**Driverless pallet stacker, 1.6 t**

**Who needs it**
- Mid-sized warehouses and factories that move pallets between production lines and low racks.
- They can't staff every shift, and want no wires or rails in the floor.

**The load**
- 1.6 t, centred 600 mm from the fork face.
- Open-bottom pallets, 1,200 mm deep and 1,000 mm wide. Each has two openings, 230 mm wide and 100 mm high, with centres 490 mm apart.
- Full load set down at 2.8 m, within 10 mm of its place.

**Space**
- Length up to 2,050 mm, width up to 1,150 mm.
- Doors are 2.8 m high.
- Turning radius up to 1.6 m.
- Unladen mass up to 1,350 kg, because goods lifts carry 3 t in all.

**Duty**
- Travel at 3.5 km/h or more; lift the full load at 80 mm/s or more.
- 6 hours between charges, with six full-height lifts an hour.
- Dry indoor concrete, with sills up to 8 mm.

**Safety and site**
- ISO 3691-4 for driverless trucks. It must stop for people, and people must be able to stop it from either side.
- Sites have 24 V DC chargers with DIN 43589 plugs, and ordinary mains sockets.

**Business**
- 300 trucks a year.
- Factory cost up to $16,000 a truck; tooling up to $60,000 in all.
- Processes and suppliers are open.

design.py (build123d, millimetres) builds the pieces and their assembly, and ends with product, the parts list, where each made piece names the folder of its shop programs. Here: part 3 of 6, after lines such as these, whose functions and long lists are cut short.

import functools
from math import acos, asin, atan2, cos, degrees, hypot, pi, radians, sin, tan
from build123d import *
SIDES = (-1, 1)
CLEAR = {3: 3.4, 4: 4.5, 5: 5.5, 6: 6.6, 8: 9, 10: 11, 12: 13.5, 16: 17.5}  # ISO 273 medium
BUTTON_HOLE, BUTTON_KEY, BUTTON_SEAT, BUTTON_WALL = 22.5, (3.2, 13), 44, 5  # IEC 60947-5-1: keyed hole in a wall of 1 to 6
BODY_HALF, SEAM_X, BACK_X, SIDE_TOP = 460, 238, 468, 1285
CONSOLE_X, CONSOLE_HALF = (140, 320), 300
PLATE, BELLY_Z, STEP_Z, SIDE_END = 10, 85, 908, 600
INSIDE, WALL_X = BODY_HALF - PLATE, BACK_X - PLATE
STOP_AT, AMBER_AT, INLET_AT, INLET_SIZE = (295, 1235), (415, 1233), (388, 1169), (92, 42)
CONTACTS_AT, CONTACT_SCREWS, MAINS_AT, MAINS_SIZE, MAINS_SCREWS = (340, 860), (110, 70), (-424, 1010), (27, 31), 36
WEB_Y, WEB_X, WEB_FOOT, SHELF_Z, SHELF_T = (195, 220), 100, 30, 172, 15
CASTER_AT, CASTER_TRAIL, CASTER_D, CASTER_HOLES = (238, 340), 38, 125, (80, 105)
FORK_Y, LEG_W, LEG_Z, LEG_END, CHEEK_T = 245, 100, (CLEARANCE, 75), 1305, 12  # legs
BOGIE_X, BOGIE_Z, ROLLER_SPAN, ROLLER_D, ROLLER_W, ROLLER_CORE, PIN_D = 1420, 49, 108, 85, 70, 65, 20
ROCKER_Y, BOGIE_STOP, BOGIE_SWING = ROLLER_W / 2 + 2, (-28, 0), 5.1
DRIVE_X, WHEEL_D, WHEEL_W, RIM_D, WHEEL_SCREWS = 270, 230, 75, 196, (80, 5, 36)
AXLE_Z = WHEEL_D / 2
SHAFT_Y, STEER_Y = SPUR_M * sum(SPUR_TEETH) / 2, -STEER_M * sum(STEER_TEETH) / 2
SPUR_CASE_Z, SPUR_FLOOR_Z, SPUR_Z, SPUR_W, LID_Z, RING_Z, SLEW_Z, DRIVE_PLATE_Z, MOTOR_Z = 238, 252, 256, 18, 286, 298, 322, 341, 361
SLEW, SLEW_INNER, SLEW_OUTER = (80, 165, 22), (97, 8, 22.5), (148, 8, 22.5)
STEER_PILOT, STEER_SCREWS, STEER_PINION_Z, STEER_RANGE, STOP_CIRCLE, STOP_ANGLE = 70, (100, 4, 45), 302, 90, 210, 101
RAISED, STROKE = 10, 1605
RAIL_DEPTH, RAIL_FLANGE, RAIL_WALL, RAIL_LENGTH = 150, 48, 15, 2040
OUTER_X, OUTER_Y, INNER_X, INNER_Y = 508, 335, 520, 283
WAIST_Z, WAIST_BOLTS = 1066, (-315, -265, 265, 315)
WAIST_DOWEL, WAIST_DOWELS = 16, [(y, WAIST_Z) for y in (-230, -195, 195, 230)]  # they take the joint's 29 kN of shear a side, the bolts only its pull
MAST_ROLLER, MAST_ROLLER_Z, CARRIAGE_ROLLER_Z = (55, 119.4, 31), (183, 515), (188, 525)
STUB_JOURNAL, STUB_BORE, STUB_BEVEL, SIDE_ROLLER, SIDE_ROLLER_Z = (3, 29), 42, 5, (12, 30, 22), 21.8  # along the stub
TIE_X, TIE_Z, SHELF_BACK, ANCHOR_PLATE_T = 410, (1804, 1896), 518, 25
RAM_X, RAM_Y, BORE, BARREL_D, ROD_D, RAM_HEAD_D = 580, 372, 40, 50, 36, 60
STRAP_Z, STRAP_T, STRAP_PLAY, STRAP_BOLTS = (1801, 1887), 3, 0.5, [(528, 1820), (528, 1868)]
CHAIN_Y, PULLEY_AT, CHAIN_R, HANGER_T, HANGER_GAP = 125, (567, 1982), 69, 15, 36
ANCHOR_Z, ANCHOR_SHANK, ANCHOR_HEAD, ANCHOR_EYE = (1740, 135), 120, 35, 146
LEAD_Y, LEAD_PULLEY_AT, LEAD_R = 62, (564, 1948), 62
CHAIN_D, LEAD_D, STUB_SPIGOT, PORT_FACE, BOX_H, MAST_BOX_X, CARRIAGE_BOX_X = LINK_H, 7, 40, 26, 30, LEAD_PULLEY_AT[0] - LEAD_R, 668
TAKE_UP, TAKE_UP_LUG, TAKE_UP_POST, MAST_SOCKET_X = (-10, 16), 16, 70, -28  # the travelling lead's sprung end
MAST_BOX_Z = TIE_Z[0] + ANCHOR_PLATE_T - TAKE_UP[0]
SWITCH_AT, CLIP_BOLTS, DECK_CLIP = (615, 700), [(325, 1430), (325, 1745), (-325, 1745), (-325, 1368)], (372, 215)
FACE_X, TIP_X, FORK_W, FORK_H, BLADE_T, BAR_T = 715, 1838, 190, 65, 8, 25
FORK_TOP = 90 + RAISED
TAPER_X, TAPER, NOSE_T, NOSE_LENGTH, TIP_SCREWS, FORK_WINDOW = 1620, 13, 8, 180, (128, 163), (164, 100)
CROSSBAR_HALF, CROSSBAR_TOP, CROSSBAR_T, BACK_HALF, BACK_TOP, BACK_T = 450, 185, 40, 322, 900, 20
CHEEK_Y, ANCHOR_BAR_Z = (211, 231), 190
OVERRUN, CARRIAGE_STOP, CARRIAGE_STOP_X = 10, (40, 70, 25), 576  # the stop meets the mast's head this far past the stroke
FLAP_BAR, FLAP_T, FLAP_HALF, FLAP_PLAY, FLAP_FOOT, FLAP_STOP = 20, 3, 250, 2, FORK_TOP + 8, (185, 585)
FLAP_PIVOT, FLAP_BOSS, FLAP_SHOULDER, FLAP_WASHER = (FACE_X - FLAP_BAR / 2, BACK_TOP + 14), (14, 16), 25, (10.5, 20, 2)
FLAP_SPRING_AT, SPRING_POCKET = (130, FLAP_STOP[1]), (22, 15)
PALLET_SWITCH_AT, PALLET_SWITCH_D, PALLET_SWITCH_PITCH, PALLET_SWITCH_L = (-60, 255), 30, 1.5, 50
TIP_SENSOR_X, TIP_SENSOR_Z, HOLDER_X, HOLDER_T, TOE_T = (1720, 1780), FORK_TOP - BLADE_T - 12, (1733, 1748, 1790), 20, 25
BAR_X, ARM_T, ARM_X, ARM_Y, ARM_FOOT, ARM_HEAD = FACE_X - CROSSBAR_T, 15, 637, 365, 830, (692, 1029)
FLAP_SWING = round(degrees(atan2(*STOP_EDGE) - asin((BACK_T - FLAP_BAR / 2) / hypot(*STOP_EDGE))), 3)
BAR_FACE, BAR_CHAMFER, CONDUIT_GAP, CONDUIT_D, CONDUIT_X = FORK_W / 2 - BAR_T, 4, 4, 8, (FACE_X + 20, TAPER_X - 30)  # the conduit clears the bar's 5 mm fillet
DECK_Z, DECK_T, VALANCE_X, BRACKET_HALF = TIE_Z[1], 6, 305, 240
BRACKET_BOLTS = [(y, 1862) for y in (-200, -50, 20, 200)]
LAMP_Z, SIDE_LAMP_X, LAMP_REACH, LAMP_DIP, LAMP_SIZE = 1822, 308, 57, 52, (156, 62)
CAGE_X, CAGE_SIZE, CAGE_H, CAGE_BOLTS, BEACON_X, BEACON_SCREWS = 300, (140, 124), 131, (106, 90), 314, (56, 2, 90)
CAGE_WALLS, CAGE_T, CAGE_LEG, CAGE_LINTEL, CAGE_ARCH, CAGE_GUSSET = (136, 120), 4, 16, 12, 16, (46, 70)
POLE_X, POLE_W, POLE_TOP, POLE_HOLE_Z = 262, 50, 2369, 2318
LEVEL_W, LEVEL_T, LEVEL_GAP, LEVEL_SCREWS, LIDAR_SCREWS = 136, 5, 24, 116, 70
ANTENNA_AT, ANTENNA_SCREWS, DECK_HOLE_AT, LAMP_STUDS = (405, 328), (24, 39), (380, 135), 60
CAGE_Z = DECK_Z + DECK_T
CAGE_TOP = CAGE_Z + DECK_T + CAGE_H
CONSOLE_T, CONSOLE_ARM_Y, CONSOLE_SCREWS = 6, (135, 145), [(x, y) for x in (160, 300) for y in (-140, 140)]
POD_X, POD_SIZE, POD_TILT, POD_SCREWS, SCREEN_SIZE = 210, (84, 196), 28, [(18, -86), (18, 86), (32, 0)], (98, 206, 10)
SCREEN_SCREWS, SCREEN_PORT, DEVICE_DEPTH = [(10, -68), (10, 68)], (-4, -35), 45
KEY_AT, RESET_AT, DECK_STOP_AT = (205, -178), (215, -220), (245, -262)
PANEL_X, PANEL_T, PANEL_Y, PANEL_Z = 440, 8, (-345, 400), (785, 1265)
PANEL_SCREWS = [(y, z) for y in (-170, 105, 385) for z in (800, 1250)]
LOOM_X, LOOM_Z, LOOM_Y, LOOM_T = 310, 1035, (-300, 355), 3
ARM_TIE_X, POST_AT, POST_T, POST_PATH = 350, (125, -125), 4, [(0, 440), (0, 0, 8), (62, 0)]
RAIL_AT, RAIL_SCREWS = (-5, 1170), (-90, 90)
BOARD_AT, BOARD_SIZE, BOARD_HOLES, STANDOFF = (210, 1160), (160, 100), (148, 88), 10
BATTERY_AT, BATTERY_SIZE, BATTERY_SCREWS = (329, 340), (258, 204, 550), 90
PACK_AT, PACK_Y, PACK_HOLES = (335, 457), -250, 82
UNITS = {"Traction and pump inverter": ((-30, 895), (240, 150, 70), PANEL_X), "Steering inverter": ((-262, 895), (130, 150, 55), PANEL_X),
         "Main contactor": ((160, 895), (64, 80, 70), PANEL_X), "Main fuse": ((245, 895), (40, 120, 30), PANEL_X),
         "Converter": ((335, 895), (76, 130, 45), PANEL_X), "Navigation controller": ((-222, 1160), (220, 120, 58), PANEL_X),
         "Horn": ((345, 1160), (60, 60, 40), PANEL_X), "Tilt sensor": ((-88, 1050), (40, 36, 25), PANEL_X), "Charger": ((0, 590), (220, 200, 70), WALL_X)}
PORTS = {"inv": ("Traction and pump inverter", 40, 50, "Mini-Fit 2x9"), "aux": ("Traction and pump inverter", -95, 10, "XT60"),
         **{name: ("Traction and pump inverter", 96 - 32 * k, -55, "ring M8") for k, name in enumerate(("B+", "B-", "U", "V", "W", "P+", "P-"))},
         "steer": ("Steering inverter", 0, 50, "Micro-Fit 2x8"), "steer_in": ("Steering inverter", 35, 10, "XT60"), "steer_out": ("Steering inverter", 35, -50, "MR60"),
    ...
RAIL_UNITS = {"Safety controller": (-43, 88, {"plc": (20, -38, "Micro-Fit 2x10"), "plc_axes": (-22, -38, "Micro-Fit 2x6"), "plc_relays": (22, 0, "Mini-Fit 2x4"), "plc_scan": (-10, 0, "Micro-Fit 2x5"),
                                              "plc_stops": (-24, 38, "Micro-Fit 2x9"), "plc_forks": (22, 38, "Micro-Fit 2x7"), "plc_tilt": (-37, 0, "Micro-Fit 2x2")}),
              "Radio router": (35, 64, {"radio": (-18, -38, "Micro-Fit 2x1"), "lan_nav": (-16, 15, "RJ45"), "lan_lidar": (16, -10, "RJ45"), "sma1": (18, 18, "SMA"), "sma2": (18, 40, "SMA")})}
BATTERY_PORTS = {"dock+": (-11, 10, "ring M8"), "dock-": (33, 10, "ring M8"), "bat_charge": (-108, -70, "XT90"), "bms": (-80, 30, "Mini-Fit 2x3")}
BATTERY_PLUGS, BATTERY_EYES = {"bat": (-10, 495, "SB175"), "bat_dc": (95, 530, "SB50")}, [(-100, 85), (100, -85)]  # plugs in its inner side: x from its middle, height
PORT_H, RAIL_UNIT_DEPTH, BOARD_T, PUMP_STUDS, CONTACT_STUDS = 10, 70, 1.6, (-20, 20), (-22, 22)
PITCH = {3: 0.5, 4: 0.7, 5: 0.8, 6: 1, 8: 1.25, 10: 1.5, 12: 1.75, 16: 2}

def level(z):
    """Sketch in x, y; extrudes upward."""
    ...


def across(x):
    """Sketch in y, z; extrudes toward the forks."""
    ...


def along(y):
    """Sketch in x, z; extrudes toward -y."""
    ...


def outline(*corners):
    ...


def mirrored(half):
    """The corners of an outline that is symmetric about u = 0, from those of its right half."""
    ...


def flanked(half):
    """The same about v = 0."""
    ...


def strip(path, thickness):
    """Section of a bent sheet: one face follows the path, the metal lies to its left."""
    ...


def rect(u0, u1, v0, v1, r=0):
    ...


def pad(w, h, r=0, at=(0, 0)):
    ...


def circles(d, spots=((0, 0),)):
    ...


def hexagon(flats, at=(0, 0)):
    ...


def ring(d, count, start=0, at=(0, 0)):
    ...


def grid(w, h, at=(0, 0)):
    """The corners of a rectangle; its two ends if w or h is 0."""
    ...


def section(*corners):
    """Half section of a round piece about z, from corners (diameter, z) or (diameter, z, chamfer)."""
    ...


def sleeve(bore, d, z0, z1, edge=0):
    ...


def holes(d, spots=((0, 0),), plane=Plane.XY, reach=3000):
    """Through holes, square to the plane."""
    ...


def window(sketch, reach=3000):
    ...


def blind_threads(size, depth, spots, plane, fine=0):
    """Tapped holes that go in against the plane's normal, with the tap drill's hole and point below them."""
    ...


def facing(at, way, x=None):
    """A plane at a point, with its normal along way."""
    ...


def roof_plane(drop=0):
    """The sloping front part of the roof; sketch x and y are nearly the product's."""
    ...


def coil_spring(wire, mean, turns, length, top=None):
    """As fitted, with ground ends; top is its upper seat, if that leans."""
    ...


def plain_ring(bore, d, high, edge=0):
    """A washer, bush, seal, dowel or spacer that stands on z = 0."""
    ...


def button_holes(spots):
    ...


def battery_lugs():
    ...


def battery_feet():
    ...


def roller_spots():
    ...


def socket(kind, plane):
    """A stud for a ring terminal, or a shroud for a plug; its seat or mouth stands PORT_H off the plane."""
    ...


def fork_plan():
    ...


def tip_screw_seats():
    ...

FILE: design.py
def make_fork_toe():
    """Closes the nose and takes its knocks; the sensor looks through it."""
    back = TAPER_X + NOSE_LENGTH * cos(radians(TAPER))
    with BuildPart() as toe:
        extrude(outline(*fork_plan()) & rect(back, TIP_X + 1, -FORK_W, FORK_W), TOE_T)
        holes(14, [(0, TOE_T + TIP_SENSOR_Z - FORK_TOP + BLADE_T)], Plane.YZ)
    return toe.part


def make_sensor_holder():
    def half(x):
        return FORK_W / 2 - (x - TAPER_X) * tan(radians(TAPER)) - NOSE_T / cos(radians(TAPER))

    back, wall, front = HOLDER_X
    with BuildPart() as holder:
        extrude(level(TIP_SENSOR_Z) * outline(*flanked([(back, half(back)), (front, half(front)), (front, 16), (wall, 16, 6)])), HOLDER_T / 2, both=True)
        holes(12, [(0, TIP_SENSOR_Z)], Plane.YZ)
        for seat in tip_screw_seats():
            blind_threads(5, 10, [(0, 0)], seat.offset(-NOSE_T))
    return holder.part

def tip_sensor():
    """M12 x 1 barrel with its lock nut, which bears on z = 0; it looks along -z."""
    back, face = (HOLDER_X[0] - x for x in TIP_SENSOR_X)
    with BuildPart() as sensor:
        revolve(section((0, face), (12, face, 0.5), (12, back - 5), (8, back - 5), (8, back), (0, back)))
        extrude(hexagon(17), 4)
    return sensor.part


def make_fork_conduit():
    return plain_ring(CONDUIT_D - 2, CONDUIT_D, CONDUIT_X[1] - CONDUIT_X[0])


def make_buffer_arm():
    x, z = ARM_HEAD
    with BuildPart() as arm:
        extrude(outline((ARM_X, ARM_FOOT, 4), (ARM_X + 38, ARM_FOOT, 4), (ARM_X + 38, z - 62, 25), (x + 17, z - 12), (x - 15, z + 14), (ARM_X, z - 48, 40)), ARM_T)
        extrude(circles(44, [ARM_HEAD]), ARM_T)
        holes(CLEAR[8], [ARM_HEAD])
    return arm.part


def make_arm_bracket():
    """Reaches round the outer rail, so that the arm's head stays behind the fork face."""
    with BuildPart() as bracket:
        extrude(outline((FACE_X, BACK_HALF), (FACE_X, BACK_HALF + 3), (686, ARM_Y, 10), (ARM_X + 3, ARM_Y), (ARM_X + 3, OUTER_Y + 7, 3), (676, OUTER_Y + 7, 6), (FACE_X - BACK_T, BACK_HALF)), BACK_T)
    return bracket.part


def load_buffer():
    with BuildPart() as buffer:
        revolve(section((8, 0), (50, 0, 1), (50, 20, 2), (0, 20), (0, 11), (8, 11)))
    return buffer.part


def make_flap_lug():
    x, z = FLAP_PIVOT
    with BuildPart() as lug:
        extrude(outline((x - 12, BACK_TOP), (x + 12, BACK_TOP), (x + 12, z + 13, 10), (x - 12, z + 13, 10)), ARM_T)
        holes(12.2, [FLAP_PIVOT])
    return lug.part


def flap_stops():
    return mirrored([FLAP_STOP])


def flap_springs():
    return mirrored([FLAP_SPRING_AT])


def flap_at_rest():
    """Swings the flap out from the fork face, to its stop."""
    x, z = FLAP_PIVOT
    return Pos(x, 0, z) * Rot(0, -FLAP_SWING, 0) * Pos(-x, 0, -z)


def flap_spring_length():
    swing = radians(FLAP_SWING)
    return SPRING_POCKET[1] + FLAP_BAR / 2 * (1 / cos(swing) - 1) + (FLAP_PIVOT[1] - FLAP_SPRING_AT[1]) * tan(swing)


def flap_spring():
    length = flap_spring_length()
    return coil_spring(1.4, 17, 6, length, Plane(Pos(0, 0, length) * Rot(-FLAP_SWING, 0, 0)))


def make_flap_boss():
    with BuildPart() as boss:
        extrude(circles(FLAP_BOSS[0]), FLAP_BOSS[1])
        holes(8)
    return boss.part


def make_flap_shaft():
    with BuildPart() as shaft:
        extrude(pad(FLAP_BAR, FLAP_BAR), FLAP_HALF, both=True)
        for side in SIDES:
            blind_threads(10, 18, [(0, 0)], facing((0, 0, side * FLAP_HALF), (0, 0, side)))
    return shaft.part


def make_pallet_flap():
    """Reaches down to the deck of an empty pallet, which presses it flat onto the fork face; nothing stands ahead of it."""
    with BuildPart() as flap:
        extrude(rect(-FLAP_HALF, FLAP_HALF, FLAP_FOOT, FLAP_PIVOT[1] + 6, 10), FLAP_T)
        for y, _ in grid(210, 0):
            window(rect(y - 80, y + 80, 370, 550, 25))
            window(rect(y - 80, y + 80, 620, 830, 25))
    return flap.part


def pallet_switch():
    """Its face lies 1 behind the fork face, and sees the flap for the pallet's last 13 of travel."""
    with BuildPart() as switch:
        extrude(level(1 - BACK_T) * circles(PALLET_SWITCH_D), PALLET_SWITCH_L)
        extrude(hexagon(36), 5)
    return switch.part


def junction_box(reach):
    """Screwed down at x = 0; the travelling lead leaves upward at x = reach."""
    with BuildPart() as box:
        extrude(pad(20, 68, 4), 4)
        extrude(rect(min(reach, 0) - 14, max(reach, 0) + 14, -21, 21, 4), BOX_H)
        extrude(level(BOX_H) * hexagon(15, (reach, 0)), 16)
        holes(CLEAR[5], grid(0, 56))
    return box.part


def take_up_box():
    """Slides on two posts, whose springs keep the travelling lead taut; the lead leaves upward between them."""
    with BuildPart() as box:
        extrude(pad(20, 74, 8), TAKE_UP_LUG)
        extrude(circles(10.2, grid(0, 56)), TAKE_UP_POST + TAKE_UP[0] - TAKE_UP[1])  # bushes
        extrude(rect(MAST_SOCKET_X - 14, 14, -20, 20, 4), BOX_H)
        extrude(level(BOX_H) * hexagon(15), 16)
        holes(8.3, grid(0, 56))
    return box.part


# ---------------------------------------------------------------- lamp bracket, beacon and lidar

def make_lamp_deck():
    with BuildPart() as deck:
        extrude(outline(*flanked([(TIE_X + PLATE, 290, 8), (455, 315, 6), (455, 346, 6), (385, 346, 40), (258, 256, 60), (224, 80, 200)])), DECK_T)
        holes(6, [*grid(*CAGE_BOLTS, (CAGE_X, 0)), DECK_CLIP])
        holes(5, [(ANTENNA_AT[0] + dx, side * ANTENNA_AT[1]) for side in SIDES for dx in ANTENNA_SCREWS])
        holes(24, [DECK_HOLE_AT, (BEACON_X + 20, 0)])
        holes(12, ring(*BEACON_SCREWS, (BEACON_X + 20, 0)))
    return deck.part


def make_lamp_cheek():
    with BuildPart() as cheek:
        extrude(outline((258, TIE_Z[0], 6), (TIE_X - DECK_T, TIE_Z[0]), (TIE_X - DECK_T, DECK_Z), (258, DECK_Z)), DECK_T)
        holes(12.5, grid(LAMP_STUDS, 0, (SIDE_LAMP_X, LAMP_Z)))
    return cheek.part


def make_valance():
    with BuildPart() as plate:
        extrude(rect(DECK_T - BRACKET_HALF, BRACKET_HALF - DECK_T, TIE_Z[0], DECK_Z), DECK_T)
        holes(12.5, grid(LAMP_STUDS, 0, (0, LAMP_Z)))
    return plate.part


def make_bracket_back():
    with BuildPart() as plate:
        extrude(rect(-BRACKET_HALF, BRACKET_HALF, TIE_Z[0], DECK_Z), DECK_T)
        holes(6, BRACKET_BOLTS)
    return plate.part


def lamp_plane():
    """At a lamp's pivot, looking along its beam; the stirrup stands on z = 0 with +y up."""
    return Plane(Pos(0, 0, LAMP_REACH) * Rot(LAMP_DIP, 0, 0))


def lamp_stirrup():
    half = LAMP_SIZE[0] / 2
    with BuildPart() as stirrup:
        extrude(Plane.XZ * strip([(-half - 3, LAMP_REACH + 12), (-half - 3, 0, 6), (half + 3, 0, 6), (half + 3, LAMP_REACH + 12)], 3), 13, both=True)
        for side in SIDES:
            extrude(across(side * (half + 3)) * hexagon(13, (0, LAMP_REACH)), side * 6)
            extrude(across(side * (half + 3)) * circles(11, [(0, 16)]), side * 4)
        extrude(circles(12, grid(LAMP_STUDS, 0)), -18)
    return stirrup.part


def lamp_housing():
    w, h = LAMP_SIZE
    beam = lamp_plane()
    side_view = Plane(beam.origin, x_dir=beam.y_dir, z_dir=beam.x_dir)
    with BuildPart() as lamp:
        extrude(side_view * outline(*mirrored([(h / 2 - 14, -38, 6), (h / 2, -14, 10), (h / 2, 28), (h / 2 + 3, 28), (h / 2 + 3, 42, 2)])), w / 2, both=True)
        for k in range(-6, 7):  # cooling fins
            extrude(side_view.offset(11 * k) * (rect(-40, 40, -45, 22) - outline(*mirrored([(10, -24), (h / 2 - 7, -8), (h / 2 - 7, 30)]))), 3, both=True, mode=Mode.SUBTRACT)
        extrude(beam.offset(38) * pad(w - 20, h - 12, 10), 5, mode=Mode.SUBTRACT)
    return lamp.part


def lamp_lens():
    w, h = LAMP_SIZE
    with BuildPart() as lens:
        extrude(lamp_plane().offset(38) * pad(w - 20, h - 12, 10), 2)
        extrude(lamp_plane().offset(40) * circles(44, grid(64, 0)), 5, taper=50)
    return lens.part


def make_cage_floor():
    with BuildPart() as plate:
        extrude(pad(CAGE_SIZE[0] + CAGE_GUSSET[0], CAGE_SIZE[1], 3, (CAGE_X + CAGE_GUSSET[0] / 2, 0)), DECK_T)
        holes(CLEAR[6], grid(*CAGE_BOLTS, (CAGE_X, 0)))
        holes(CLEAR[5], ring(*BEACON_SCREWS, (BEACON_X + 20, 0)))
        holes(24, [(BEACON_X + 20, 0)])
    return plate.part


def cage_arch(half):
    """The corners of the window in a wall of the cage, open at its foot."""
    return mirrored([(half - CAGE_LEG, 0), (half - CAGE_LEG, CAGE_H - CAGE_LINTEL, CAGE_ARCH)])


def make_cage_side():
    half, (reach, rise) = CAGE_WALLS[0] / 2, CAGE_GUSSET
    with BuildPart() as wall:
        extrude(outline(*cage_arch(half), (-half, 0), (-half, CAGE_H), (half, CAGE_H), (half, rise, 4), (half + reach, 6, 4), (half + reach, 0)), CAGE_T)
    return wall.part


def make_cage_front():
    half = CAGE_WALLS[1] / 2 - CAGE_T
    with BuildPart() as wall:
        extrude(outline(*cage_arch(half), (-half, 0), (-half, CAGE_H), (half, CAGE_H), (half, 0)), CAGE_T)
    return wall.part


def make_cage_roof():
    with BuildPart() as plate:
        extrude(pad(*CAGE_SIZE, 3, (CAGE_X, 0)), DECK_T)
        holes(6, grid(*CAGE_BOLTS, (CAGE_X, 0)))
        window(pad(70, 40, 8, (POLE_X + 15, 0)))
    return plate.part


def make_pole_flange():
    with BuildPart() as plate:
        extrude(pad(CAGE_SIZE[0] - 6, CAGE_SIZE[1] - 6, 8, (CAGE_X - 3, 0)), DECK_T)
        holes(CLEAR[6], grid(*CAGE_BOLTS, (CAGE_X, 0)))
        window(pad(42, 42, 6, (POLE_X, 0)))
    return plate.part


def make_lidar_pole():
    foot = CAGE_TOP + 2 * DECK_T
    with BuildPart() as pole:
        extrude(pad(POLE_W, POLE_W, 5) - pad(POLE_W - 6, POLE_W - 6, 2), POLE_TOP - foot)
        holes(24, [(0, POLE_HOLE_Z - foot)], across(POLE_W / 2), reach=5)
    return pole.part


def make_pole_cap():
    with BuildPart() as plate:
        extrude(pad(LEVEL_W, LEVEL_W, 8), LEVEL_T)
        holes(6, grid(LEVEL_SCREWS, LEVEL_SCREWS))
    return plate.part


def make_levelling_plate():
    with BuildPart() as plate:
        extrude(pad(LEVEL_W, LEVEL_W, 8), LEVEL_T)
        holes(CLEAR[6], grid(LEVEL_SCREWS, LEVEL_SCREWS))
        holes(CLEAR[5], grid(LIDAR_SCREWS, LIDAR_SCREWS))
    return plate.part


def lidar_base():
    with BuildPart() as base:
        extrude(pad(106, 106, 20), 28)
        extrude(circles(5, grid(LIDAR_SCREWS, LIDAR_SCREWS)), 10, mode=Mode.SUBTRACT)
        extrude(across(53) * circles(12, grid(24, 0, (0, 14))), 3)  # M12 sockets
    return base.part


def lidar_housing():
    with BuildPart() as housing:
        extrude(level(28) * pad(106, 106, 20), 36)
        chamfer(housing.edges().group_by(Axis.Z)[-1], 9)
        extrude(across(-53) * circles(7, [(y, 40) for y in (-16, 0, 16)]), -1)
    return housing.part


def lidar_window():
    with BuildPart() as pane:
        revolve(section((0, 64), (74, 64), (68, 118), (0, 118)))
    return pane.part


def lidar_cap():
    with BuildPart() as cap:
        revolve(section((0, 118), (98, 118), (98, 123), (70, 128), (0, 128)))
    return cap.part


def beacon_base():
    with BuildPart() as base:
        revolve(sleeve(0, 96, 0, 22, 2))
        extrude(circles(5, ring(*BEACON_SCREWS, (20, 0))), 10, mode=Mode.SUBTRACT)
    return base.part


def beacon_lens():
    ribs = [corner for z in range(34, 96, 12) for corner in ((91 - z / 10, z), (93 - z / 10, z + 3), (90.4 - z / 10, z + 6))]
    with BuildPart() as lens:
        revolve(section((0, 22), (89, 22), *ribs, (80, 110, 5), (0, 110)))
    return lens.part


def antenna():
    with BuildPart() as whip:
        extrude(rect(-10, 48, -10, 10, 3), 3)
        extrude(rect(-10, 14, -10, 10, 3), 32)
        revolve(section((0, 32), (17, 32), (16, 70), (9, 158, 2), (0, 158)))
        holes(CLEAR[5], [(x, 0) for x in ANTENNA_SCREWS])
    return whip.part


# ---------------------------------------------------------------- console, buttons and electrics

def make_console():
    with BuildPart() as plate:
        extrude(rect(CONSOLE_X[0] + 2, CONSOLE_X[1] - 2, 2 - CONSOLE_HALF, CONSOLE_HALF - 2, 23), CONSOLE_T)
        button_holes([KEY_AT, RESET_AT, DECK_STOP_AT])
        holes(CLEAR[5], CONSOLE_SCREWS)
        holes(CLEAR[4], [(POD_X + x, y) for x, y in POD_SCREWS])
        window(pad(44, 60, 10, (POD_X - 2, -35)))
    return plate.part


def pod_face():
    return Plane(Pos(0, 0, 1.5 + POD_SIZE[0] / 2 * tan(radians(POD_TILT))) * Rot(0, -POD_TILT, 0))


def make_screen_pod():
    with BuildPart() as room:
        extrude(pad(POD_SIZE[0] - 6, POD_SIZE[1] - 6, 3), 60)
        split(bisect_by=pod_face().offset(-3), keep=Keep.BOTTOM)
        holes(11, POD_SCREWS)
    with BuildPart() as pod:
        extrude(pad(*POD_SIZE, 6), 60)
        split(bisect_by=pod_face(), keep=Keep.BOTTOM)
        add(room.part, mode=Mode.SUBTRACT)
        extrude(circles(3.2, POD_SCREWS), 14, mode=Mode.SUBTRACT)
        holes(CLEAR[4], SCREEN_SCREWS, pod_face(), reach=4)
        window(pod_face() * pad(30, 30, 5, SCREEN_PORT), 4)
    return pod.part


def screen_case():
    with BuildPart() as case:
        extrude(pad(*SCREEN_SIZE[:2], 6, (6, 0)), SCREEN_SIZE[2])
        extrude(level(SCREEN_SIZE[2]) * pad(SCREEN_SIZE[0] - 12, SCREEN_SIZE[1] - 16, 2, (6, 0)), -2, mode=Mode.SUBTRACT)
        extrude(circles(4, SCREEN_SCREWS), 7, mode=Mode.SUBTRACT)
        socket("Micro-Fit 2x2", facing((*SCREEN_PORT, 0), (0, 0, -1)))
    return case.part


def screen_glass():
    with BuildPart() as glass:
        extrude(level(SCREEN_SIZE[2]) * pad(SCREEN_SIZE[0] - 12, SCREEN_SIZE[1] - 16, 2, (6, 0)), -2)
    return glass.part


def panel_device(bezel, high=8):
    """The body of a 22 mm device; the panel's face is z = 0."""
    with BuildPart() as device:
        revolve(section((0, -DEVICE_DEPTH), (20, -DEVICE_DEPTH), (20, -22), (22, -22), (22, 0), (bezel, 0), (bezel, high, 1), (0, high)))
        extrude(rect(0, BUTTON_KEY[1] - 0.3, -1.45, 1.45), -2)
    return device.part


def device_cap(d, z0, z1, edge):
    with BuildPart() as cap:
        revolve(section((0, z0), (d, z0), (d, z1, edge), (0, z1)))
    return cap.part


def key_switch():
    with BuildPart() as switch:
        add(panel_device(29, 12))
        extrude(Plane.XZ * outline(*mirrored([(4, 12), (4, 22), (12, 26, 3), (12, 46, 8)])), 1.5, both=True)
        holes(6, [(0, 39)], Plane.XZ)
    return switch.part


def charging_inlet():
    """DIN 43589 socket for an outside charger; its flange lies behind the side plate, on z = 0."""
    with BuildPart() as inlet:
        extrude(pad(104, 76, 6), -4)
        extrude(pad(80, 40, 8), -36)
        extrude(pad(70, 28, 13), 8)
        extrude(circles(17, grid(42, 0)) + circles(8, grid(0, 12)), 8, mode=Mode.SUBTRACT)
        extrude(circles(7, grid(42, 0)) + circles(3, grid(0, 12)), 6)
        holes(CLEAR[5], grid(0, 62))
    return inlet.part


def mains_inlet():
    """IEC 60320 C14 with a fuse drawer; its flange lies on z = 0."""
    with BuildPart() as inlet:
        extrude(pad(MAINS_SCREWS + 9, MAINS_SIZE[1] + 4, 5), 3)
        extrude(pad(*MAINS_SIZE, 3), -26)
        extrude(level(3) * outline(*mirrored([(12.2, -4), (12.2, 8), (7.5, 12.5)])), -17, mode=Mode.SUBTRACT)
        for spot in ((-7, 2), (7, 2), (0, 6)):
            extrude(level(-14) * pad(2, 4, at=spot), 14)
        holes(CLEAR[3], grid(MAINS_SCREWS, 0))
    return inlet.part


def earth_stud():
    with BuildPart() as stud:
        extrude(hexagon(10), PORT_H)
        extrude(level(-8) * circles(5), PORT_H + 18)
    return stud.part


def contact_block():
    copper = contact_pad()
    with BuildPart() as block:
        extrude(pad(130, 90, 8), 14)
        holes(CLEAR[6], grid(*CONTACT_SCREWS))
        extrude(pad(78, 30, 6), -PLATE)
        for x in CONTACT_STUDS:
            add(Pos(x, 0, 14) * copper, mode=Mode.SUBTRACT)
            socket("ring M8", facing((x, 0, -PLATE), (0, 0, -1)))
    return block.part


def contact_pad():
    with BuildPart() as copper:
        extrude(pad(32, 72, 4), 3, both=True)
        extrude(level(-3) * pad(37, 77, 4), -2)
    return copper.part


def battery():
    long, wide, high = BATTERY_SIZE
    with BuildPart() as pack:
        extrude(pad(long, wide, 8), high)
        extrude(rect(-long / 2 - 30, 0, -50, 50, 6), 5)
        extrude(across(long / 2) * rect(-90, 90, high - 10, high + 32, 6), -5)
        holes(CLEAR[8], [(x - BATTERY_AT[0], y - BATTERY_AT[1]) for x, y in battery_feet()])
        holes(CLEAR[8], grid(BATTERY_SCREWS, 0, (0, high + 18)), Plane.YZ)
        for x, y, kind in BATTERY_PORTS.values():
            socket(kind, facing((x, y, high), (0, 0, 1), (0, 1, 0)))
        for x, z, kind in BATTERY_PLUGS.values():
            socket(kind, facing((x, -wide / 2, z), (0, -1, 0)))
        for x, y in BATTERY_EYES:
            extrude(along(y) * (rect(x - 18, x + 18, high - 15, high + 34, 14) - circles(20, [(x, high + 16)])), 3, both=True)
    return pack.part


def unit_screws(name):
    at, (w, h, _), _ = UNITS[name]
    return grid(w - 20 if w > 100 else 0, h + 16, at)


def unit_plane(name):
    (y, z), _, x = UNITS[name]
    return facing((x, y, z), (-1, 0, 0), (0, -1, 0))


def flanged_unit(name):
    """A bought box with a mounting flange, sockets and studs."""
    at, (w, h, depth), _ = UNITS[name]
    with BuildPart() as unit:
        extrude(pad(w, h, 6), depth)
        chamfer(unit.edges().group_by(Axis.Z)[-1], 2)
        extrude(pad(w, h + 30, 4), 5)
        holes(CLEAR[5], [(at[0] - y, z - at[1]) for y, z in unit_screws(name)])
        for owner, y, z, kind in PORTS.values():
            if owner == name:
                socket(kind, facing((-y, z, depth), (0, 0, 1)))
    return unit.part


def din_rail():
    """EN 60715, 35 x 7.5."""
    with BuildPart() as top_hat:
        extrude(Plane.YZ * outline(*mirrored([(13.5, 0), (13.5, 6.5), (17.5, 6.5), (17.5, 7.5), (12.5, 7.5), (12.5, 1)])), 100, both=True)
        holes(CLEAR[5], [(x, 0) for x in RAIL_SCREWS])
    return top_hat.part


def rail_unit(name):
    _, width, ports = RAIL_UNITS[name]
    with BuildPart() as unit:
        extrude(level(3) * pad(width, 110, 3), RAIL_UNIT_DEPTH - 3)
        window(Plane.YZ * outline(*mirrored([(15, 0), (15, 6.5), (17.5, 6.5), (17.5, 7.5)])))
        for y, z, kind in ports.values():
            if kind == "SMA":
                extrude(level(RAIL_UNIT_DEPTH) * circles(6, [(-y, z)]), PORT_H)
            else:
                socket(kind, facing((-y, z, RAIL_UNIT_DEPTH), (0, 0, 1)))
    return unit.part


def loom_screws():
    return [(LOOM_Y[0] - 24, LOOM_Z), (LOOM_Y[1] + 24, LOOM_Z)]


def make_control_panel():
    with BuildPart() as panel:
        extrude(rect(*PANEL_Y, *PANEL_Z, 8), PANEL_T)
        holes(CLEAR[8], PANEL_SCREWS)
        holes(5, [spot for name in UNITS if name != "Charger" for spot in unit_screws(name)] + loom_screws() + [(RAIL_AT[0] + y, RAIL_AT[1]) for y in RAIL_SCREWS])
        holes(3, board_screws(BOARD_AT))
        holes(30, [(y, WAIST_Z) for y in WAIST_BOLTS])  # for a socket on the mast's bolts
        holes(WAIST_DOWEL + 6, WAIST_DOWELS)  # and for the dowels' puller
    return panel.part


def make_spacer():
    return plain_ring(9, 16, WALL_X - PANEL_X - PANEL_T)


def loom_path():
    left, right = LOOM_Y
    return [(PANEL_X, left - 36), (PANEL_X, left, 2 * LOOM_T), (LOOM_X, left, LOOM_T), (LOOM_X, right, LOOM_T), (PANEL_X, right, 2 * LOOM_T), (PANEL_X, right + 36)]


def make_loom_bar():
    with BuildPart() as bar:
        extrude(strip(loom_path(), LOOM_T), 8, both=True)
        holes(CLEAR[5] + 1, [(y, 0) for y, _ in loom_screws()], Plane.YZ)
    return bar.part


def post_screws():
    return [(POST_AT[0] + x, POST_AT[1]) for x in (25, 50)]


def make_cable_post():
    with BuildPart() as post:
        extrude(Plane.XZ * strip(POST_PATH, POST_T), 10, both=True)
        holes(CLEAR[6], [(x - POST_AT[0], 0) for x, _ in post_screws()])
    return post.part


def board_screws(at=(0, 0)):
    return grid(*BOARD_HOLES, at) + grid(0, BOARD_HOLES[1], at)


def make_distribution_board():
    with BuildPart() as board:
        extrude(pad(*BOARD_SIZE), BOARD_T)
        holes(3.2, board_screws())
    return board.part


def board_standoff():
    with BuildPart() as standoff:
        extrude(hexagon(5.5), STANDOFF)
        extrude(circles(3), -6)
        extrude(level(STANDOFF) * circles(3), -7, mode=Mode.SUBTRACT)
    return standoff.part


# ---------------------------------------------------------------- places

UP, DOWN, FRONT, REAR, NEAR, FAR = (0, 0, 1), (0, 0, -1), (-1, 0, 0), (1, 0, 0), (0, -1, 0), (0, 1, 0)
PLACES = {}


def copies(name, piece, places):
    PLACES[name] = [place.location if isinstance(place, Plane) else place for place in places]
    return [place * piece for place in PLACES[name]]


def on_x(x, spots, way=1):
    return [facing((x, y, z), (way, 0, 0)).location for y, z in spots]


def on_y(y, spots, way=1):
    return [facing((x, y, z), (0, way, 0)).location for x, z in spots]


def on_z(z, spots, way=1):
    return [facing((x, y, z), (0, 0, way)).location for x, y in spots]


def outward(y, spots):
    return on_y(-y, spots, -1) + on_y(y, spots)


def both_sides(inner, outer):
    """An upright plate between two distances from the middle: near side, far side."""
    return [along(-inner), along(outer)]


def turned_over(z, thickness):
    """A lying plate drawn for the far side, and turned over for the near one."""
    return [Pos(0, 0, z + thickness) * Rot(180, 0, 0), Pos(0, 0, z)]


def stacked(axes, *heights):
    return [axis * Pos(0, 0, z) for axis in axes for z in heights]


HERE, DRIVE, POLE, PACK = Pos(0, 0, 0), Pos(DRIVE_X, 0), Pos(POLE_X, 0), Pos(PACK_AT[0], PACK_Y, PACK_AT[1])
AXLE = on_y(0, [(DRIVE_X, AXLE_Z)])[0]
ROTOR, PINION_SHAFT, STEER = DRIVE * Rot(0, 0, 90), Pos(DRIVE_X, SHAFT_Y) * Rot(0, 0, 90), Pos(DRIVE_X, STEER_Y)
BOGIES = [Pos(BOGIE_X, side * FORK_Y, BOGIE_Z) for side in SIDES]
ROLLERS = [bogie * axle for bogie in BOGIES for axle in on_y(0, roller_spots())]
CASTERS = [Pos(CASTER_AT[0], side * CASTER_AT[1]) for side in SIDES]
CASTER_AXLES = [caster * on_y(0, [(-CASTER_TRAIL, CASTER_D / 2)])[0] for caster in CASTERS]
RAMS, FORKS = [Pos(RAM_X, side * RAM_Y) for side in SIDES], [Pos(0, side * FORK_Y) for side in SIDES]
STUBS = outward(INNER_Y, [(OUTER_X + RAIL_DEPTH / 2, z) for z in MAST_ROLLER_Z]) + outward(CHEEK_Y[1], [(INNER_X + RAIL_DEPTH / 2, z) for z in CARRIAGE_ROLLER_Z])
SIDE_ROLLERS = [stub * Pos(0, 0, SIDE_ROLLER_Z) * Rot(0, 90, 0) for stub in STUBS]
FLAP, MAST_BOX = flap_at_rest(), Pos(MAST_BOX_X, LEAD_Y, MAST_BOX_Z)
FLAP_BOSSES = [FLAP * seat for seat in on_x(FACE_X, flap_stops(), -1)]
STRAPS = [ram * Pos(0, 0, sum(STRAP_Z) / 2) * Rot(turn, 0, 0) for ram, turn in zip(RAMS, (180, 0))]
PULLEYS = outward(CHAIN_Y, [PULLEY_AT])
ANCHORS = [Pos(PULLEY_AT[0] + end * CHAIN_R, side * CHAIN_Y) for end in SIDES for side in SIDES]
EYES = stacked(ANCHORS[:2], ANCHOR_Z[0] + ANCHOR_EYE) + stacked(ANCHORS[2:], ANCHOR_Z[1] + ANCHOR_EYE)
LAMPS = [facing((VALANCE_X, 0, LAMP_Z), FRONT, NEAR).location, *[facing((SIDE_LAMP_X, side * BRACKET_HALF, LAMP_Z), (0, side, 0), (-side, 0, 0)).location for side in SIDES]]
CLIPS = [*[facing((OUTER_X, *bolt), FRONT, NEAR).location for bolt in CLIP_BOLTS[:2]], Pos(*DECK_CLIP, CAGE_Z)]
BATTERY_SEATS = on_z(SHELF_Z + SHELF_T + 5, battery_feet()) + on_x(WALL_X - 5, battery_lugs(), -1)
CONSOLE = roof_plane(1).location
POD = CONSOLE * Pos(POD_X, 0, CONSOLE_T)
SCREEN = POD * pod_face().location
STOPS, SIDE_LAMPS = [*outward(BODY_HALF, [STOP_AT]), CONSOLE * Pos(*DECK_STOP_AT, CONSOLE_T)], outward(BODY_HALF, [AMBER_AT])
RESET, KEY = CONSOLE * Pos(*RESET_AT, CONSOLE_T), CONSOLE * Pos(*KEY_AT, CONSOLE_T)


# ---------------------------------------------------------------- materials and bought units

S235, S355, C45, CRMO, CASE_STEEL = "mild steel S235", "structural steel S355", "steel C45", "alloy steel 42CrMo4", "case-hardening steel 16MnCr5"
TYRE = "rubber PU"  # cast polyurethane of 92 Shore A
IRON, STAINLESS, ALUMINIUM = "ductile iron", "stainless steel 304", "aluminium 5052-H32"
DARK, FORK_GREY, TREAD, ZINC, BLACK = "#2b3136 paint", "#3a4650 paint", "#9a5a22 plastic", "zinc steel", "blackened steel"
CASTER = "sprung swivel castor 125 x 50, polyurethane on iron, 400 kg"
BEVEL_SET = "spiral bevel gear set 6:42, crown wheel 150, case-hardened and lapped as a pair"
SLEWING = "sealed crossed-roller slewing bearing 80 x 165 x 22"
TRACTION_MOTOR = "AC traction motor 24 V 1.5 kW 2550 rpm, 5.6 N m, with shaft seal"
BRAKE = "spring-applied brake 16 N m, 24 V 30 W"
STEERING_MOTOR = "AC servo gearmotor 24 V 400 W, planetary gearbox 50:1, two-channel multi-turn absolute encoder"
MAST_BEARING = "sealed mast guide roller bearing 55 x 119.4 x 31, in sizes graded by 0.4"
SIDE_BEARING = "side-thrust track roller bearing 30 x 22 in its holder"
SAFETY_EDGE = "pressure-sensitive safety edge ISO 13856-2, 45 x 35, with 8.2 kOhm end resistor, on its rail"
POWER_PACK = "hydraulic power pack 24 V 3 kW, 2.7 ml gear pump, 200 bar, 7 l, with relief, check and lowering valves and a pressure-compensated flow valve for 8 l/min"
BLUE_LAMP, BEACON, AMBER_LAMP = "blue LED warning lamp 24 V 10 W on its stirrup", "amber LED beacon 24 V 5 W", "amber LED indicator 22 mm, 24 V 1 W"
LIDAR, SCANNER = "360 degree navigation lidar 24 V 10 W", "safety laser scanner with switched fields, 24 V 4 W"
DISPLAY, CONTACTS = "touch screen 8 inch, 24 V 6 W, RS-485", "charging contact plate, 2 poles, 100 A"
STOP_BUTTON, RESET_BUTTON = "emergency stop button 22 mm, 40 mm head, two NC contacts", "push button 22 mm, one NO contact"


def made(name, material, finish, **more):
    return {"folder": name, "material": material, "finish": finish, **more}


def bought(name, finish, grams, **more):
    return {"bought": name, "finish": finish, "grams": grams, **more}


def thread(is_male, d, start, end, pitch=None):
    return {"male": is_male, "d": d, "pitch": pitch or PITCH[d], "from": list(start), "to": list(end)}


def male(d, end, pitch=None, start=0):
    return thread(True, d, (0, 0, start), (0, 0, end), pitch)


def tapped(d, spots, z, depth, pitch=None):
    return [thread(False, d, (*spot, z), (*spot, z + depth), pitch) for spot in spots]


DEVICE_THREAD = male(22, -22, 1)

# ---------------------------------------------------------------- bodies, joins and joints

def every(*names):
    return [f"{name}-{k + 1}" for name in names for k in range(len(PLACES[name]))]


def some(name, *numbers):
    return [f"{name}-{k}" for k in numbers]


def share(k, of, *names):
    """The copies that belong to the k-th of several like sub-assemblies."""
    return [copy for name in names for count in [len(PLACES[name]) // of] for copy in every(name)[(k - 1) * count:k * count]]


def place_of(copy):
    name, _, number = copy.rpartition("-")
    return PLACES[name][int(number) - 1]


def axis_of(copy, way=1):
    return tuple(round(way * v, 6) + 0 for v in Plane(place_of(copy)).z_dir)


def bodies():
    return {
        "chassis": ["Base beam-1"],
        "steering head": every("Bevel case", "Bevel cover", "Cover seal", "Cover screw", "Oil plug", "Wheel shaft seal", "Wheel bearing outer ring", "Pinion bearing outer ring", "Cup spacer", "Spur case",
                               "Cover cap", "Pinion shim", "Filler plug",
                               "Case dowel", "Case screw", "Gearbox lid", "Lid screw", "Lid washer", "Ring gear", "Slewing bearing inner ring", "Ring gear screw", "Steering lug pin"),
        "drive wheel": every("Wheel shaft", "Wheel bearing inner ring", "Crown spacer", "Crown shim", "Wheel key", "Crown wheel", "Wheel shaft washer", "Wheel shaft bolt, thread lock", "Wheel hub", "Drive tyre", "Wheel screw"),
        "pinion shaft": every("Bevel pinion", "Pinion bearing inner ring", "Cone spacer", "Gear spacer", "Spur gear key", "Spur gear", "Spur gear washer", "Spur gear bolt, thread lock"),
        "traction rotor": every("Traction motor rotor", "Motor pinion", "Motor pinion circlip", "Brake hub", "Brake hub circlip"),
        "steering pinion": every("Steering output shaft", "Steering pinion", "Steering pinion circlip"),
        "inner mast": every("Near inner rail", "Far inner rail", "Lower tie", "Head plate", "Head band", "Head web", "Head spacer", "Pulley hanger", "Pulley bearing inner ring", "Pulley shim", "Pulley pin", "Pulley pin set screw",
                            "Pulley pin circlip", "Guide band", "Stop tube", "Lead pulley screw", "Lead pulley washer", "Piston O-ring", "Piston screw seal", "Piston rod", "Piston", "Piston seal", "Seal keeper", "Piston screw, thread lock", "Rod bolt") + share(1, 2, "Roller stub", "Mast roller shim", "Mast roller inner ring", "Side roller holder"),
        "carriage": every("Crossbar", "Carriage plate", "Carriage cheek", "Anchor bar", "Fork bar", "Fork blade", "Fork nose", "Fork conduit", "Fork tip sensor", "Tip screw", "Buffer arm", "Load buffer", "Buffer bolt",
                          "Flap lug", "Flap spring", "Fork toe", "Sensor holder", "Arm bracket", "Switch cam", "Carriage stop", "Carriage stop bolt", "Junction box screw",
                          "Pallet sensor", "Carriage junction box", "Switch vane", "Encoder pad", "Height encoder", "Height encoder screw") + share(2, 2, "Roller stub", "Mast roller shim", "Mast roller inner ring", "Side roller holder", "Chain anchor", "Anchor nut", "Anchor lock nut", "Anchor jam nut", "Anchor safety pin"),
        "pallet flap": every("Flap shaft", "Pallet flap", "Flap boss", "Flap stop screw, thread lock", "Flap stop washer", "Flap shim", "Flap pivot screw"),
        "lead take-up": every("Mast junction box"),
        "lead pulley": every("Lead pulley"),
        **{f"chain pulley {k}": share(k, 2, "Chain pulley", "Pulley bearing outer ring") for k in (1, 2)},
        **{f"chain end {k}": share(k, 4, "Chain end link", "Chain pin", "Chain pin circlip") for k in range(1, 5)},
        **{f"mast roller {k}": some("Mast roller", k) for k in range(1, 9)},
        **{f"side roller {k}": some("Side roller", k) for k in range(1, 9)},
        **{f"bogie {k}": share(k, 2, "Rocker", "Rocker bush", "Roller axle", "Axle set screw", "Roller bearing inner ring", "Roller shim") for k in (1, 2)},
        **{f"load roller {k}": share(k, 4, "Roller core", "Roller tyre", "Roller bearing outer ring") for k in range(1, 5)},
        **{f"caster swivel {k}": some("Caster fork", k) for k in (1, 2)},
        **{f"caster wheel {k}": share(k, 2, "Caster wheel", "Caster tyre") for k in (1, 2)},
    }


def joined(how, *pairs):
    """Pairs of pieces or lists of copies; the copies of the more numerous one are shared out among those of the other."""
    out = []
    for pair in pairs:
        a, b = (every(side) if isinstance(side, str) else side for side in pair)
        count = max(len(a), len(b))
        out += [[a[k * len(a) // count], b[k * len(b) // count], how] for k in range(count)]
    return out


def joins():
    sides, outer, inner = (every(f"Near {name}", f"Far {name}") for name in ("side plate", "outer rail", "inner rail"))
    return [
        # MAG fillet welds; the roller stubs are plug welded from behind, and in the inner rails ground flush with the side rollers' track.
        # Legs, fork roots and cylinder bases are welded through, on bevels ground at fit-up and not drawn
        *joined("weld", ("Sole plate", "Base beam"), ("Bulkhead", "Sole plate"), (sides, "Bulkhead"), (sides, "Sole plate"), *[("Drive web", to) for to in ("Bulkhead", "Sole plate", "Base beam")],
                ("Caster shelf", "Drive web"), ("Caster shelf", sides),
                ("Skirt", sides), ("Skirt", "Caster shelf"), ("Hood tab", sides), ("Pack bracket", ["Caster shelf-1"]), ("Pack bracket", "Bulkhead"), ("Console arm", "Bulkhead"), ("Scanner shelf", "Skirt"),
                ("Guard post", "Skirt"), ("Slot baffle", "Caster shelf"), ("Leg", "Base beam"), ("Leg cheek", "Leg")),
        *joined("weld", ("Mast foot", outer), ("Waist tie", outer), ("Upper tie", outer), ("Anchor shelf", outer), ("Anchor shelf", "Upper tie"), ("Cylinder saddle", outer)),
        *joined("weld", ("Lower tie", inner), (["Head plate-1"], inner), (["Head plate-2"], inner), ("Head band", "Head plate"), ("Head web", "Head plate"), ("Head spacer", ["Head plate-1"]), ("Pulley hanger", ["Head plate-1"]),
                ("Roller stub", inner + every("Carriage cheek"))),
        *joined("weld", ("Carriage plate", "Crossbar"), ("Carriage cheek", "Crossbar"), ("Carriage cheek", "Carriage plate"), ("Anchor bar", "Carriage cheek"), ("Fork bar", "Crossbar"), ("Fork blade", "Crossbar"),
                ("Fork bar", "Fork blade"), ("Fork nose", "Fork blade"), ("Fork nose", "Fork bar"), ("Fork toe", "Fork blade"), ("Fork nose", "Fork toe"), ("Fork conduit", "Fork blade"),
                (every("Arm bracket", "Flap lug", "Switch vane", "Encoder pad"), "Carriage plate"), ("Buffer arm", "Arm bracket"), ("Switch cam", "Switch vane"), (every("Flap shaft", "Flap boss"), "Pallet flap")),
        *joined("weld", ("Cylinder barrel", "Cylinder base"), ("Cylinder head", "Cylinder barrel"), ("Lamp cheek", "Lamp deck"), ("Valance", "Lamp deck"), ("Bracket back", "Lamp deck"), ("Lamp cheek", "Bracket back"),
                *[(every("Cage side", "Cage front"), to) for to in ("Cage floor", "Cage roof")], ("Cage side", "Cage front"), ("Lidar pole", "Pole flange"), ("Pole cap", "Lidar pole")),
        # Bushes, seals, dowels and the bevel pinion's journal come with their oversize, and are drawn at nominal size
        # The pinion's cups slide in, and the spur case clamps them
        *joined("press", ("Rocker bush", "Rocker"), ("Roller bearing outer ring", "Roller core"), ("Pulley bearing outer ring", "Chain pulley"), ("Mast roller inner ring", "Roller stub"),
                ("Wheel bearing outer ring", every("Bevel case", "Bevel cover")), ("Wheel shaft seal", "Bevel case"), ("Cover cap", "Bevel cover"), ("Case dowel", every("Bevel case", "Spur case")),
                ("Bogie stop pin", "Leg cheek"), ("Pinion bearing inner ring", "Bevel pinion"), ("Steering lug pin", "Ring gear"), ("Steering stop pin", "Drive plate"), ("Rod wiper", "Cylinder gland"),
                ("Wheel bearing inner ring", "Wheel shaft"), ("Side roller holder", "Roller stub"), ("Anchor safety pin", "Chain anchor"), ("Waist dowel", "Waist tie"), ("Waist dowel", "Bulkhead")),
        *joined("snap", ("Motor pinion circlip", "Traction motor rotor"), ("Brake hub circlip", "Traction motor rotor"), ("Steering pinion circlip", "Steering output shaft"), ("Chain pin circlip", "Chain pin"),
                ("Pulley pin circlip", "Pulley pin"), ("Safety edge", "Safety edge rail")),
        *joined("rests", ("Stop tube", "Piston")),
        *joined("tie", ("Cylinder cable tie", ["Cylinder barrel-1"])),
        *joined("linked", ("Chain end link", "Chain pin")),
        *joined("overmould", ("Roller tyre", "Roller core"), ("Drive tyre", "Wheel hub")),
        *joined("glue", ("Badge", "Hood"), ("Lower trim", "Hood"), ("Trim strip", "Lower trim")),
        *joined("clamp", ("Safety controller", "DIN rail"), ("Radio router", "DIN rail")),  # their sprung clips are drawn as fixed hooks
    ]


def hinge(name, on, at, axis, moves=None, **more):
    return {"name": name, "type": "hinge", "on": on, "moves": moves or name, "at": list(at.position), "axis": axis, **more}


def joints():
    lift = [-RAISED / 2, STROKE - RAISED / 2]
    return [
        hinge("steering", "chassis", DRIVE * Pos(0, 0, SLEW_Z + SLEW[2] / 2), UP, "steering head", range=[-STEER_RANGE, STEER_RANGE]),
        hinge("traction", "steering head", AXLE, FAR, "drive wheel"),
        hinge("pinion shaft", "steering head", place_of("Cup spacer-1"), UP),
        # the rotor's bearings are in the stator, on the steering axis; its turn is counted from the steering head, whose gear it drives
        hinge("traction rotor", "steering head", place_of("Traction motor rotor-1"), UP),
        hinge("steering pinion", "chassis", place_of("Steering output shaft-1"), UP),
        {"name": "lift", "type": "slide", "on": "chassis", "moves": "inner mast", "at": [RAM_X, 0, 1000], "axis": UP, "range": lift},
        {"name": "carriage", "type": "slide", "on": "inner mast", "moves": "carriage", "at": [INNER_X + RAIL_DEPTH / 2, 0, 340], "axis": UP, "range": [lift[0], lift[1] + OVERRUN]},
        {"name": "lead take-up", "type": "slide", "on": "chassis", "moves": "lead take-up", "at": list(MAST_BOX.position), "axis": UP, "range": list(TAKE_UP), "holds_by": "load"},  # it hangs in the lead
        hinge("pallet flap", "carriage", place_of("Flap shaft-1"), FAR, range=[0, FLAP_SWING]),
        hinge("lead pulley", "inner mast", place_of("Lead pulley-1"), FAR),
        *[hinge(f"chain pulley {k}", "inner mast", at, FAR) for k, at in enumerate(PULLEYS, 1)],
        *[hinge(f"chain end {k}", "chassis" if k < 3 else "carriage", at, FAR, range=[-5, 5], holds_by="load") for k, at in enumerate(EYES, 1)],  # free in its clevis, and held upright by the chain's pull
        *[hinge(f"mast roller {k}", "inner mast" if k < 5 else "carriage", at, FAR) for k, at in enumerate(stacked(STUBS, 15), 1)],
        *[hinge(f"side roller {k}", "inner mast" if k < 5 else "carriage", at, REAR) for k, at in enumerate(SIDE_ROLLERS, 1)],
        *[hinge(f"bogie {k}", "chassis", at, FAR, range=[-BOGIE_SWING, BOGIE_SWING]) for k, at in enumerate(BOGIES, 1)],  # they rock over sills and floor joints
        *[hinge(f"load roller {k}", f"bogie {(k + 1) // 2}", at, FAR) for k, at in enumerate(ROLLERS, 1)],
        *[hinge(f"caster swivel {k}", "chassis", at, UP) for k, at in enumerate(stacked(CASTERS, SHELF_Z - 14), 1)],
        *[hinge(f"caster wheel {k}", f"caster swivel {k}", at, FAR) for k, at in enumerate(CASTER_AXLES, 1)],
    ]


def over_pulley(d, finish, y, pulley, r, fixed_z, carriage_z, ends=("chassis", "carriage")):
    """From the outer mast up over a pulley of the inner mast, and down to the carriage."""
    x, z = pulley
    return {"d": d, "finish": finish, "through": [[ends[0], [x - r, y, fixed_z], UP], ["inner mast", [x - r, y, z], UP], ["inner mast", [x, y, z + r], REAR],
                                                  ["inner mast", [x + r, y, z], DOWN], [ends[1], [x + r, y, carriage_z], DOWN]]}


# ---------------------------------------------------------------- order of assembly

def put(what, way=None, travel=80, **more):
    names = what if isinstance(what, list) else [what] if what[0] == "@" or what not in PLACES else every(what)
    return {"put": names, **({"from": way, "travel": travel} if way else {}), **more}


def drive_in(what, travel=70):
    """Screws, nuts and plugs come along their own axes: one step for each direction."""
    names = every(what) if isinstance(what, str) else what
    return [put([n for n in names if axis_of(n) == way], way, travel) for way in dict.fromkeys(map(axis_of, names))]


def aside(name, steps, way=None, travel=80, **more):
    """A sub-assembly that is built on the bench and then fitted."""
    return [{"group": name, "steps": steps}, put("@" + name, way, travel, **more)]


def bearing(name, k):
    return [f"{name} inner ring-{k}", f"{name} outer ring-{k}"]


def chassis_steps():
    return [put("Base beam"), put("Leg", REAR), put("Leg cheek", UP), put("Sole plate", UP), put("Bulkhead", FRONT), put("Near side plate", NEAR), put("Far side plate", FAR), put("Drive web", FRONT, 400),
            put("Caster shelf", FRONT, 400), put("Slot baffle", FRONT), put("Skirt", FRONT, 300), put("Hood tab", FRONT), put("Pack bracket", UP, 1200), put("Console arm", UP), put("Scanner shelf", FRONT), put("Guard post", FRONT)]


def bogie_steps(k):
    def rocker(n):
        return [put(f"Rocker-{n}"), put(f"Rocker bush-{n}", FAR)]

    steps = [*rocker(2 * k - 1), put(share(k, 2, "Roller axle"), FAR, 120)]
    for n in (2 * k - 1, 2 * k):
        roller = [put(f"Roller core-{n}"), put(f"Roller tyre-{n}", FAR), put(bearing("Roller bearing", 2 * n - 1), NEAR), put(bearing("Roller bearing", 2 * n), FAR)]
        steps += [put(f"Roller shim-{2 * n - 1}", FAR, 120), *aside(f"roller {n}", roller, FAR, 120), put(f"Roller shim-{2 * n}", FAR)]
    steps += [*aside(f"rocker {k}", rocker(2 * k), FAR), *drive_in(share(k, 2, "Axle set screw"))]
    return [*aside(f"bogie {k}", steps, UP, 120), put(f"Bogie pin-{k}", (NEAR, FAR)[k - 1], 140), put(share(k, 2, "Caster plate", "Caster fork", "Caster wheel", "Caster tyre"), DOWN, 200)]


def drive_steps():
    pinion = [put("Bevel pinion"), put(bearing("Pinion bearing", 1), UP, 120), put("Cone spacer", UP, 120), put("Cup spacer", UP, 120), put(bearing("Pinion bearing", 2), UP), put("Gear spacer", UP), put("Spur gear key", FAR)]
    gearbox = [put("Bevel case"), put(bearing("Wheel bearing", 1), NEAR), put("Wheel shaft seal", NEAR), put("Wheel shaft", NEAR, 140), put("Crown spacer-1", FAR), put("Crown shim-1", FAR), put("Wheel key", path=[[15, 0, 0], [0, 80, 0]]),
               put("Pinion shim", UP), *aside("bevel pinion", pinion, UP, 120), put("Crown wheel", FAR), put("Crown shim-2", FAR), put("Crown spacer-2", FAR),
               *aside("bevel cover", [put("Bevel cover"), put("Cover seal", NEAR), *drive_in("Oil plug")], FAR), *drive_in("Cover screw"),
               put(bearing("Wheel bearing", 2), FAR), put("Wheel shaft washer", FAR), *drive_in("Wheel shaft bolt, thread lock"), put("Cover cap", FAR),
               put(some("Case dowel", 1, 2), UP), put("Spur case", UP), *drive_in("Case screw"), put("Spur gear", UP), put("Spur gear washer", UP), *drive_in("Spur gear bolt, thread lock"), put(some("Case dowel", 3, 4), UP)]
    turntable = [put("Ring gear"), put("Steering lug pin", UP), put("Gearbox lid", DOWN), put(bearing("Slewing bearing", 1), UP), *drive_in("Ring gear screw")]
    motor = [put(every("Traction motor stator", "Traction motor rotor")), put("Motor pinion", DOWN), put("Motor pinion circlip", FAR), put("Brake hub", UP), put("Brake hub circlip", FAR)]
    steering = [put(every("Steering gearmotor", "Steering output shaft")), put("Steering pinion", DOWN), put("Steering pinion circlip", REAR)]
    return [*gearbox, *aside("turntable", turntable, UP), put("Lid washer", DOWN, 250), *drive_in("Lid screw", 280),
            *aside("wheel", [put("Wheel hub"), put("Drive tyre", NEAR, 90)], NEAR, 150), *drive_in("Wheel screw"),
            *aside("drive plate", [put("Drive plate"), put("Steering stop pin", DOWN)], UP), *drive_in("Slewing screw"), *drive_in("Filler plug", 100),
            *aside("traction motor", motor, UP, 140), *drive_in("Motor screw", 250), *aside("steering motor", steering, UP, 300), *drive_in("Steering motor screw", 280),
            put("Traction brake", UP), *drive_in("Brake screw"), put("Traction encoder", UP), *drive_in("Encoder screw")]


def roller_steps(*numbers):
    stack = (("Mast roller inner ring", "Mast roller"), ("Mast roller shim",), ("Side roller holder", "Side roller"))
    return [put([f"{name}-{k}" for name in names], path=[axis_of(f"Mast roller-{k}", 36), [-250, 0, 0]]) for k in numbers for names in stack]


def cylinder_steps(k):
    ram = [put(f"Piston-{k}"), put(f"Piston seal-{k}", DOWN), put(f"Piston O-ring-{k}", DOWN), put(f"Seal keeper-{k}", DOWN), put(f"Piston rod-{k}", UP),
           put(f"Piston screw seal-{k}", DOWN), put(f"Piston screw, thread lock-{k}", DOWN), put(f"Guide band-{k}", in_place="wound"), put(f"Stop tube-{k}", UP, 1900)]
    return aside(f"cylinder {k}", [put(f"Cylinder base-{k}"), put(f"Cylinder barrel-{k}", UP), put(f"Cylinder head-{k}", UP, 100), *aside(f"ram {k}", ram, UP, 1900), put(f"Cylinder gland-{k}", UP),
                                   put(f"Rod wiper-{k}", UP), put(f"Hose-burst valve-{k}", FRONT), put([f"Bleed screw-{k}", f"Vent filter-{k}"], REAR)], path=[[0, 0, 20], [0, 20 * SIDES[k - 1], 0], [0, 0, 2100]])


def anchor_steps(*numbers):
    def chain_end(k):
        return [put(f"Chain end link-{k}", UP), put(f"Chain pin-{k}", NEAR), put(f"Chain pin circlip-{k}", REAR)]

    return [step for k in numbers for step in (*aside(f"anchor {k}", [put(f"Chain anchor-{k}"), put(f"Anchor lock nut-{k}", DOWN, 120), *chain_end(k)], UP, 120), put(f"Anchor nut-{k}", DOWN),
                                               put(f"Anchor jam nut-{k}", DOWN), put(f"Anchor safety pin-{k}", NEAR, 30))]
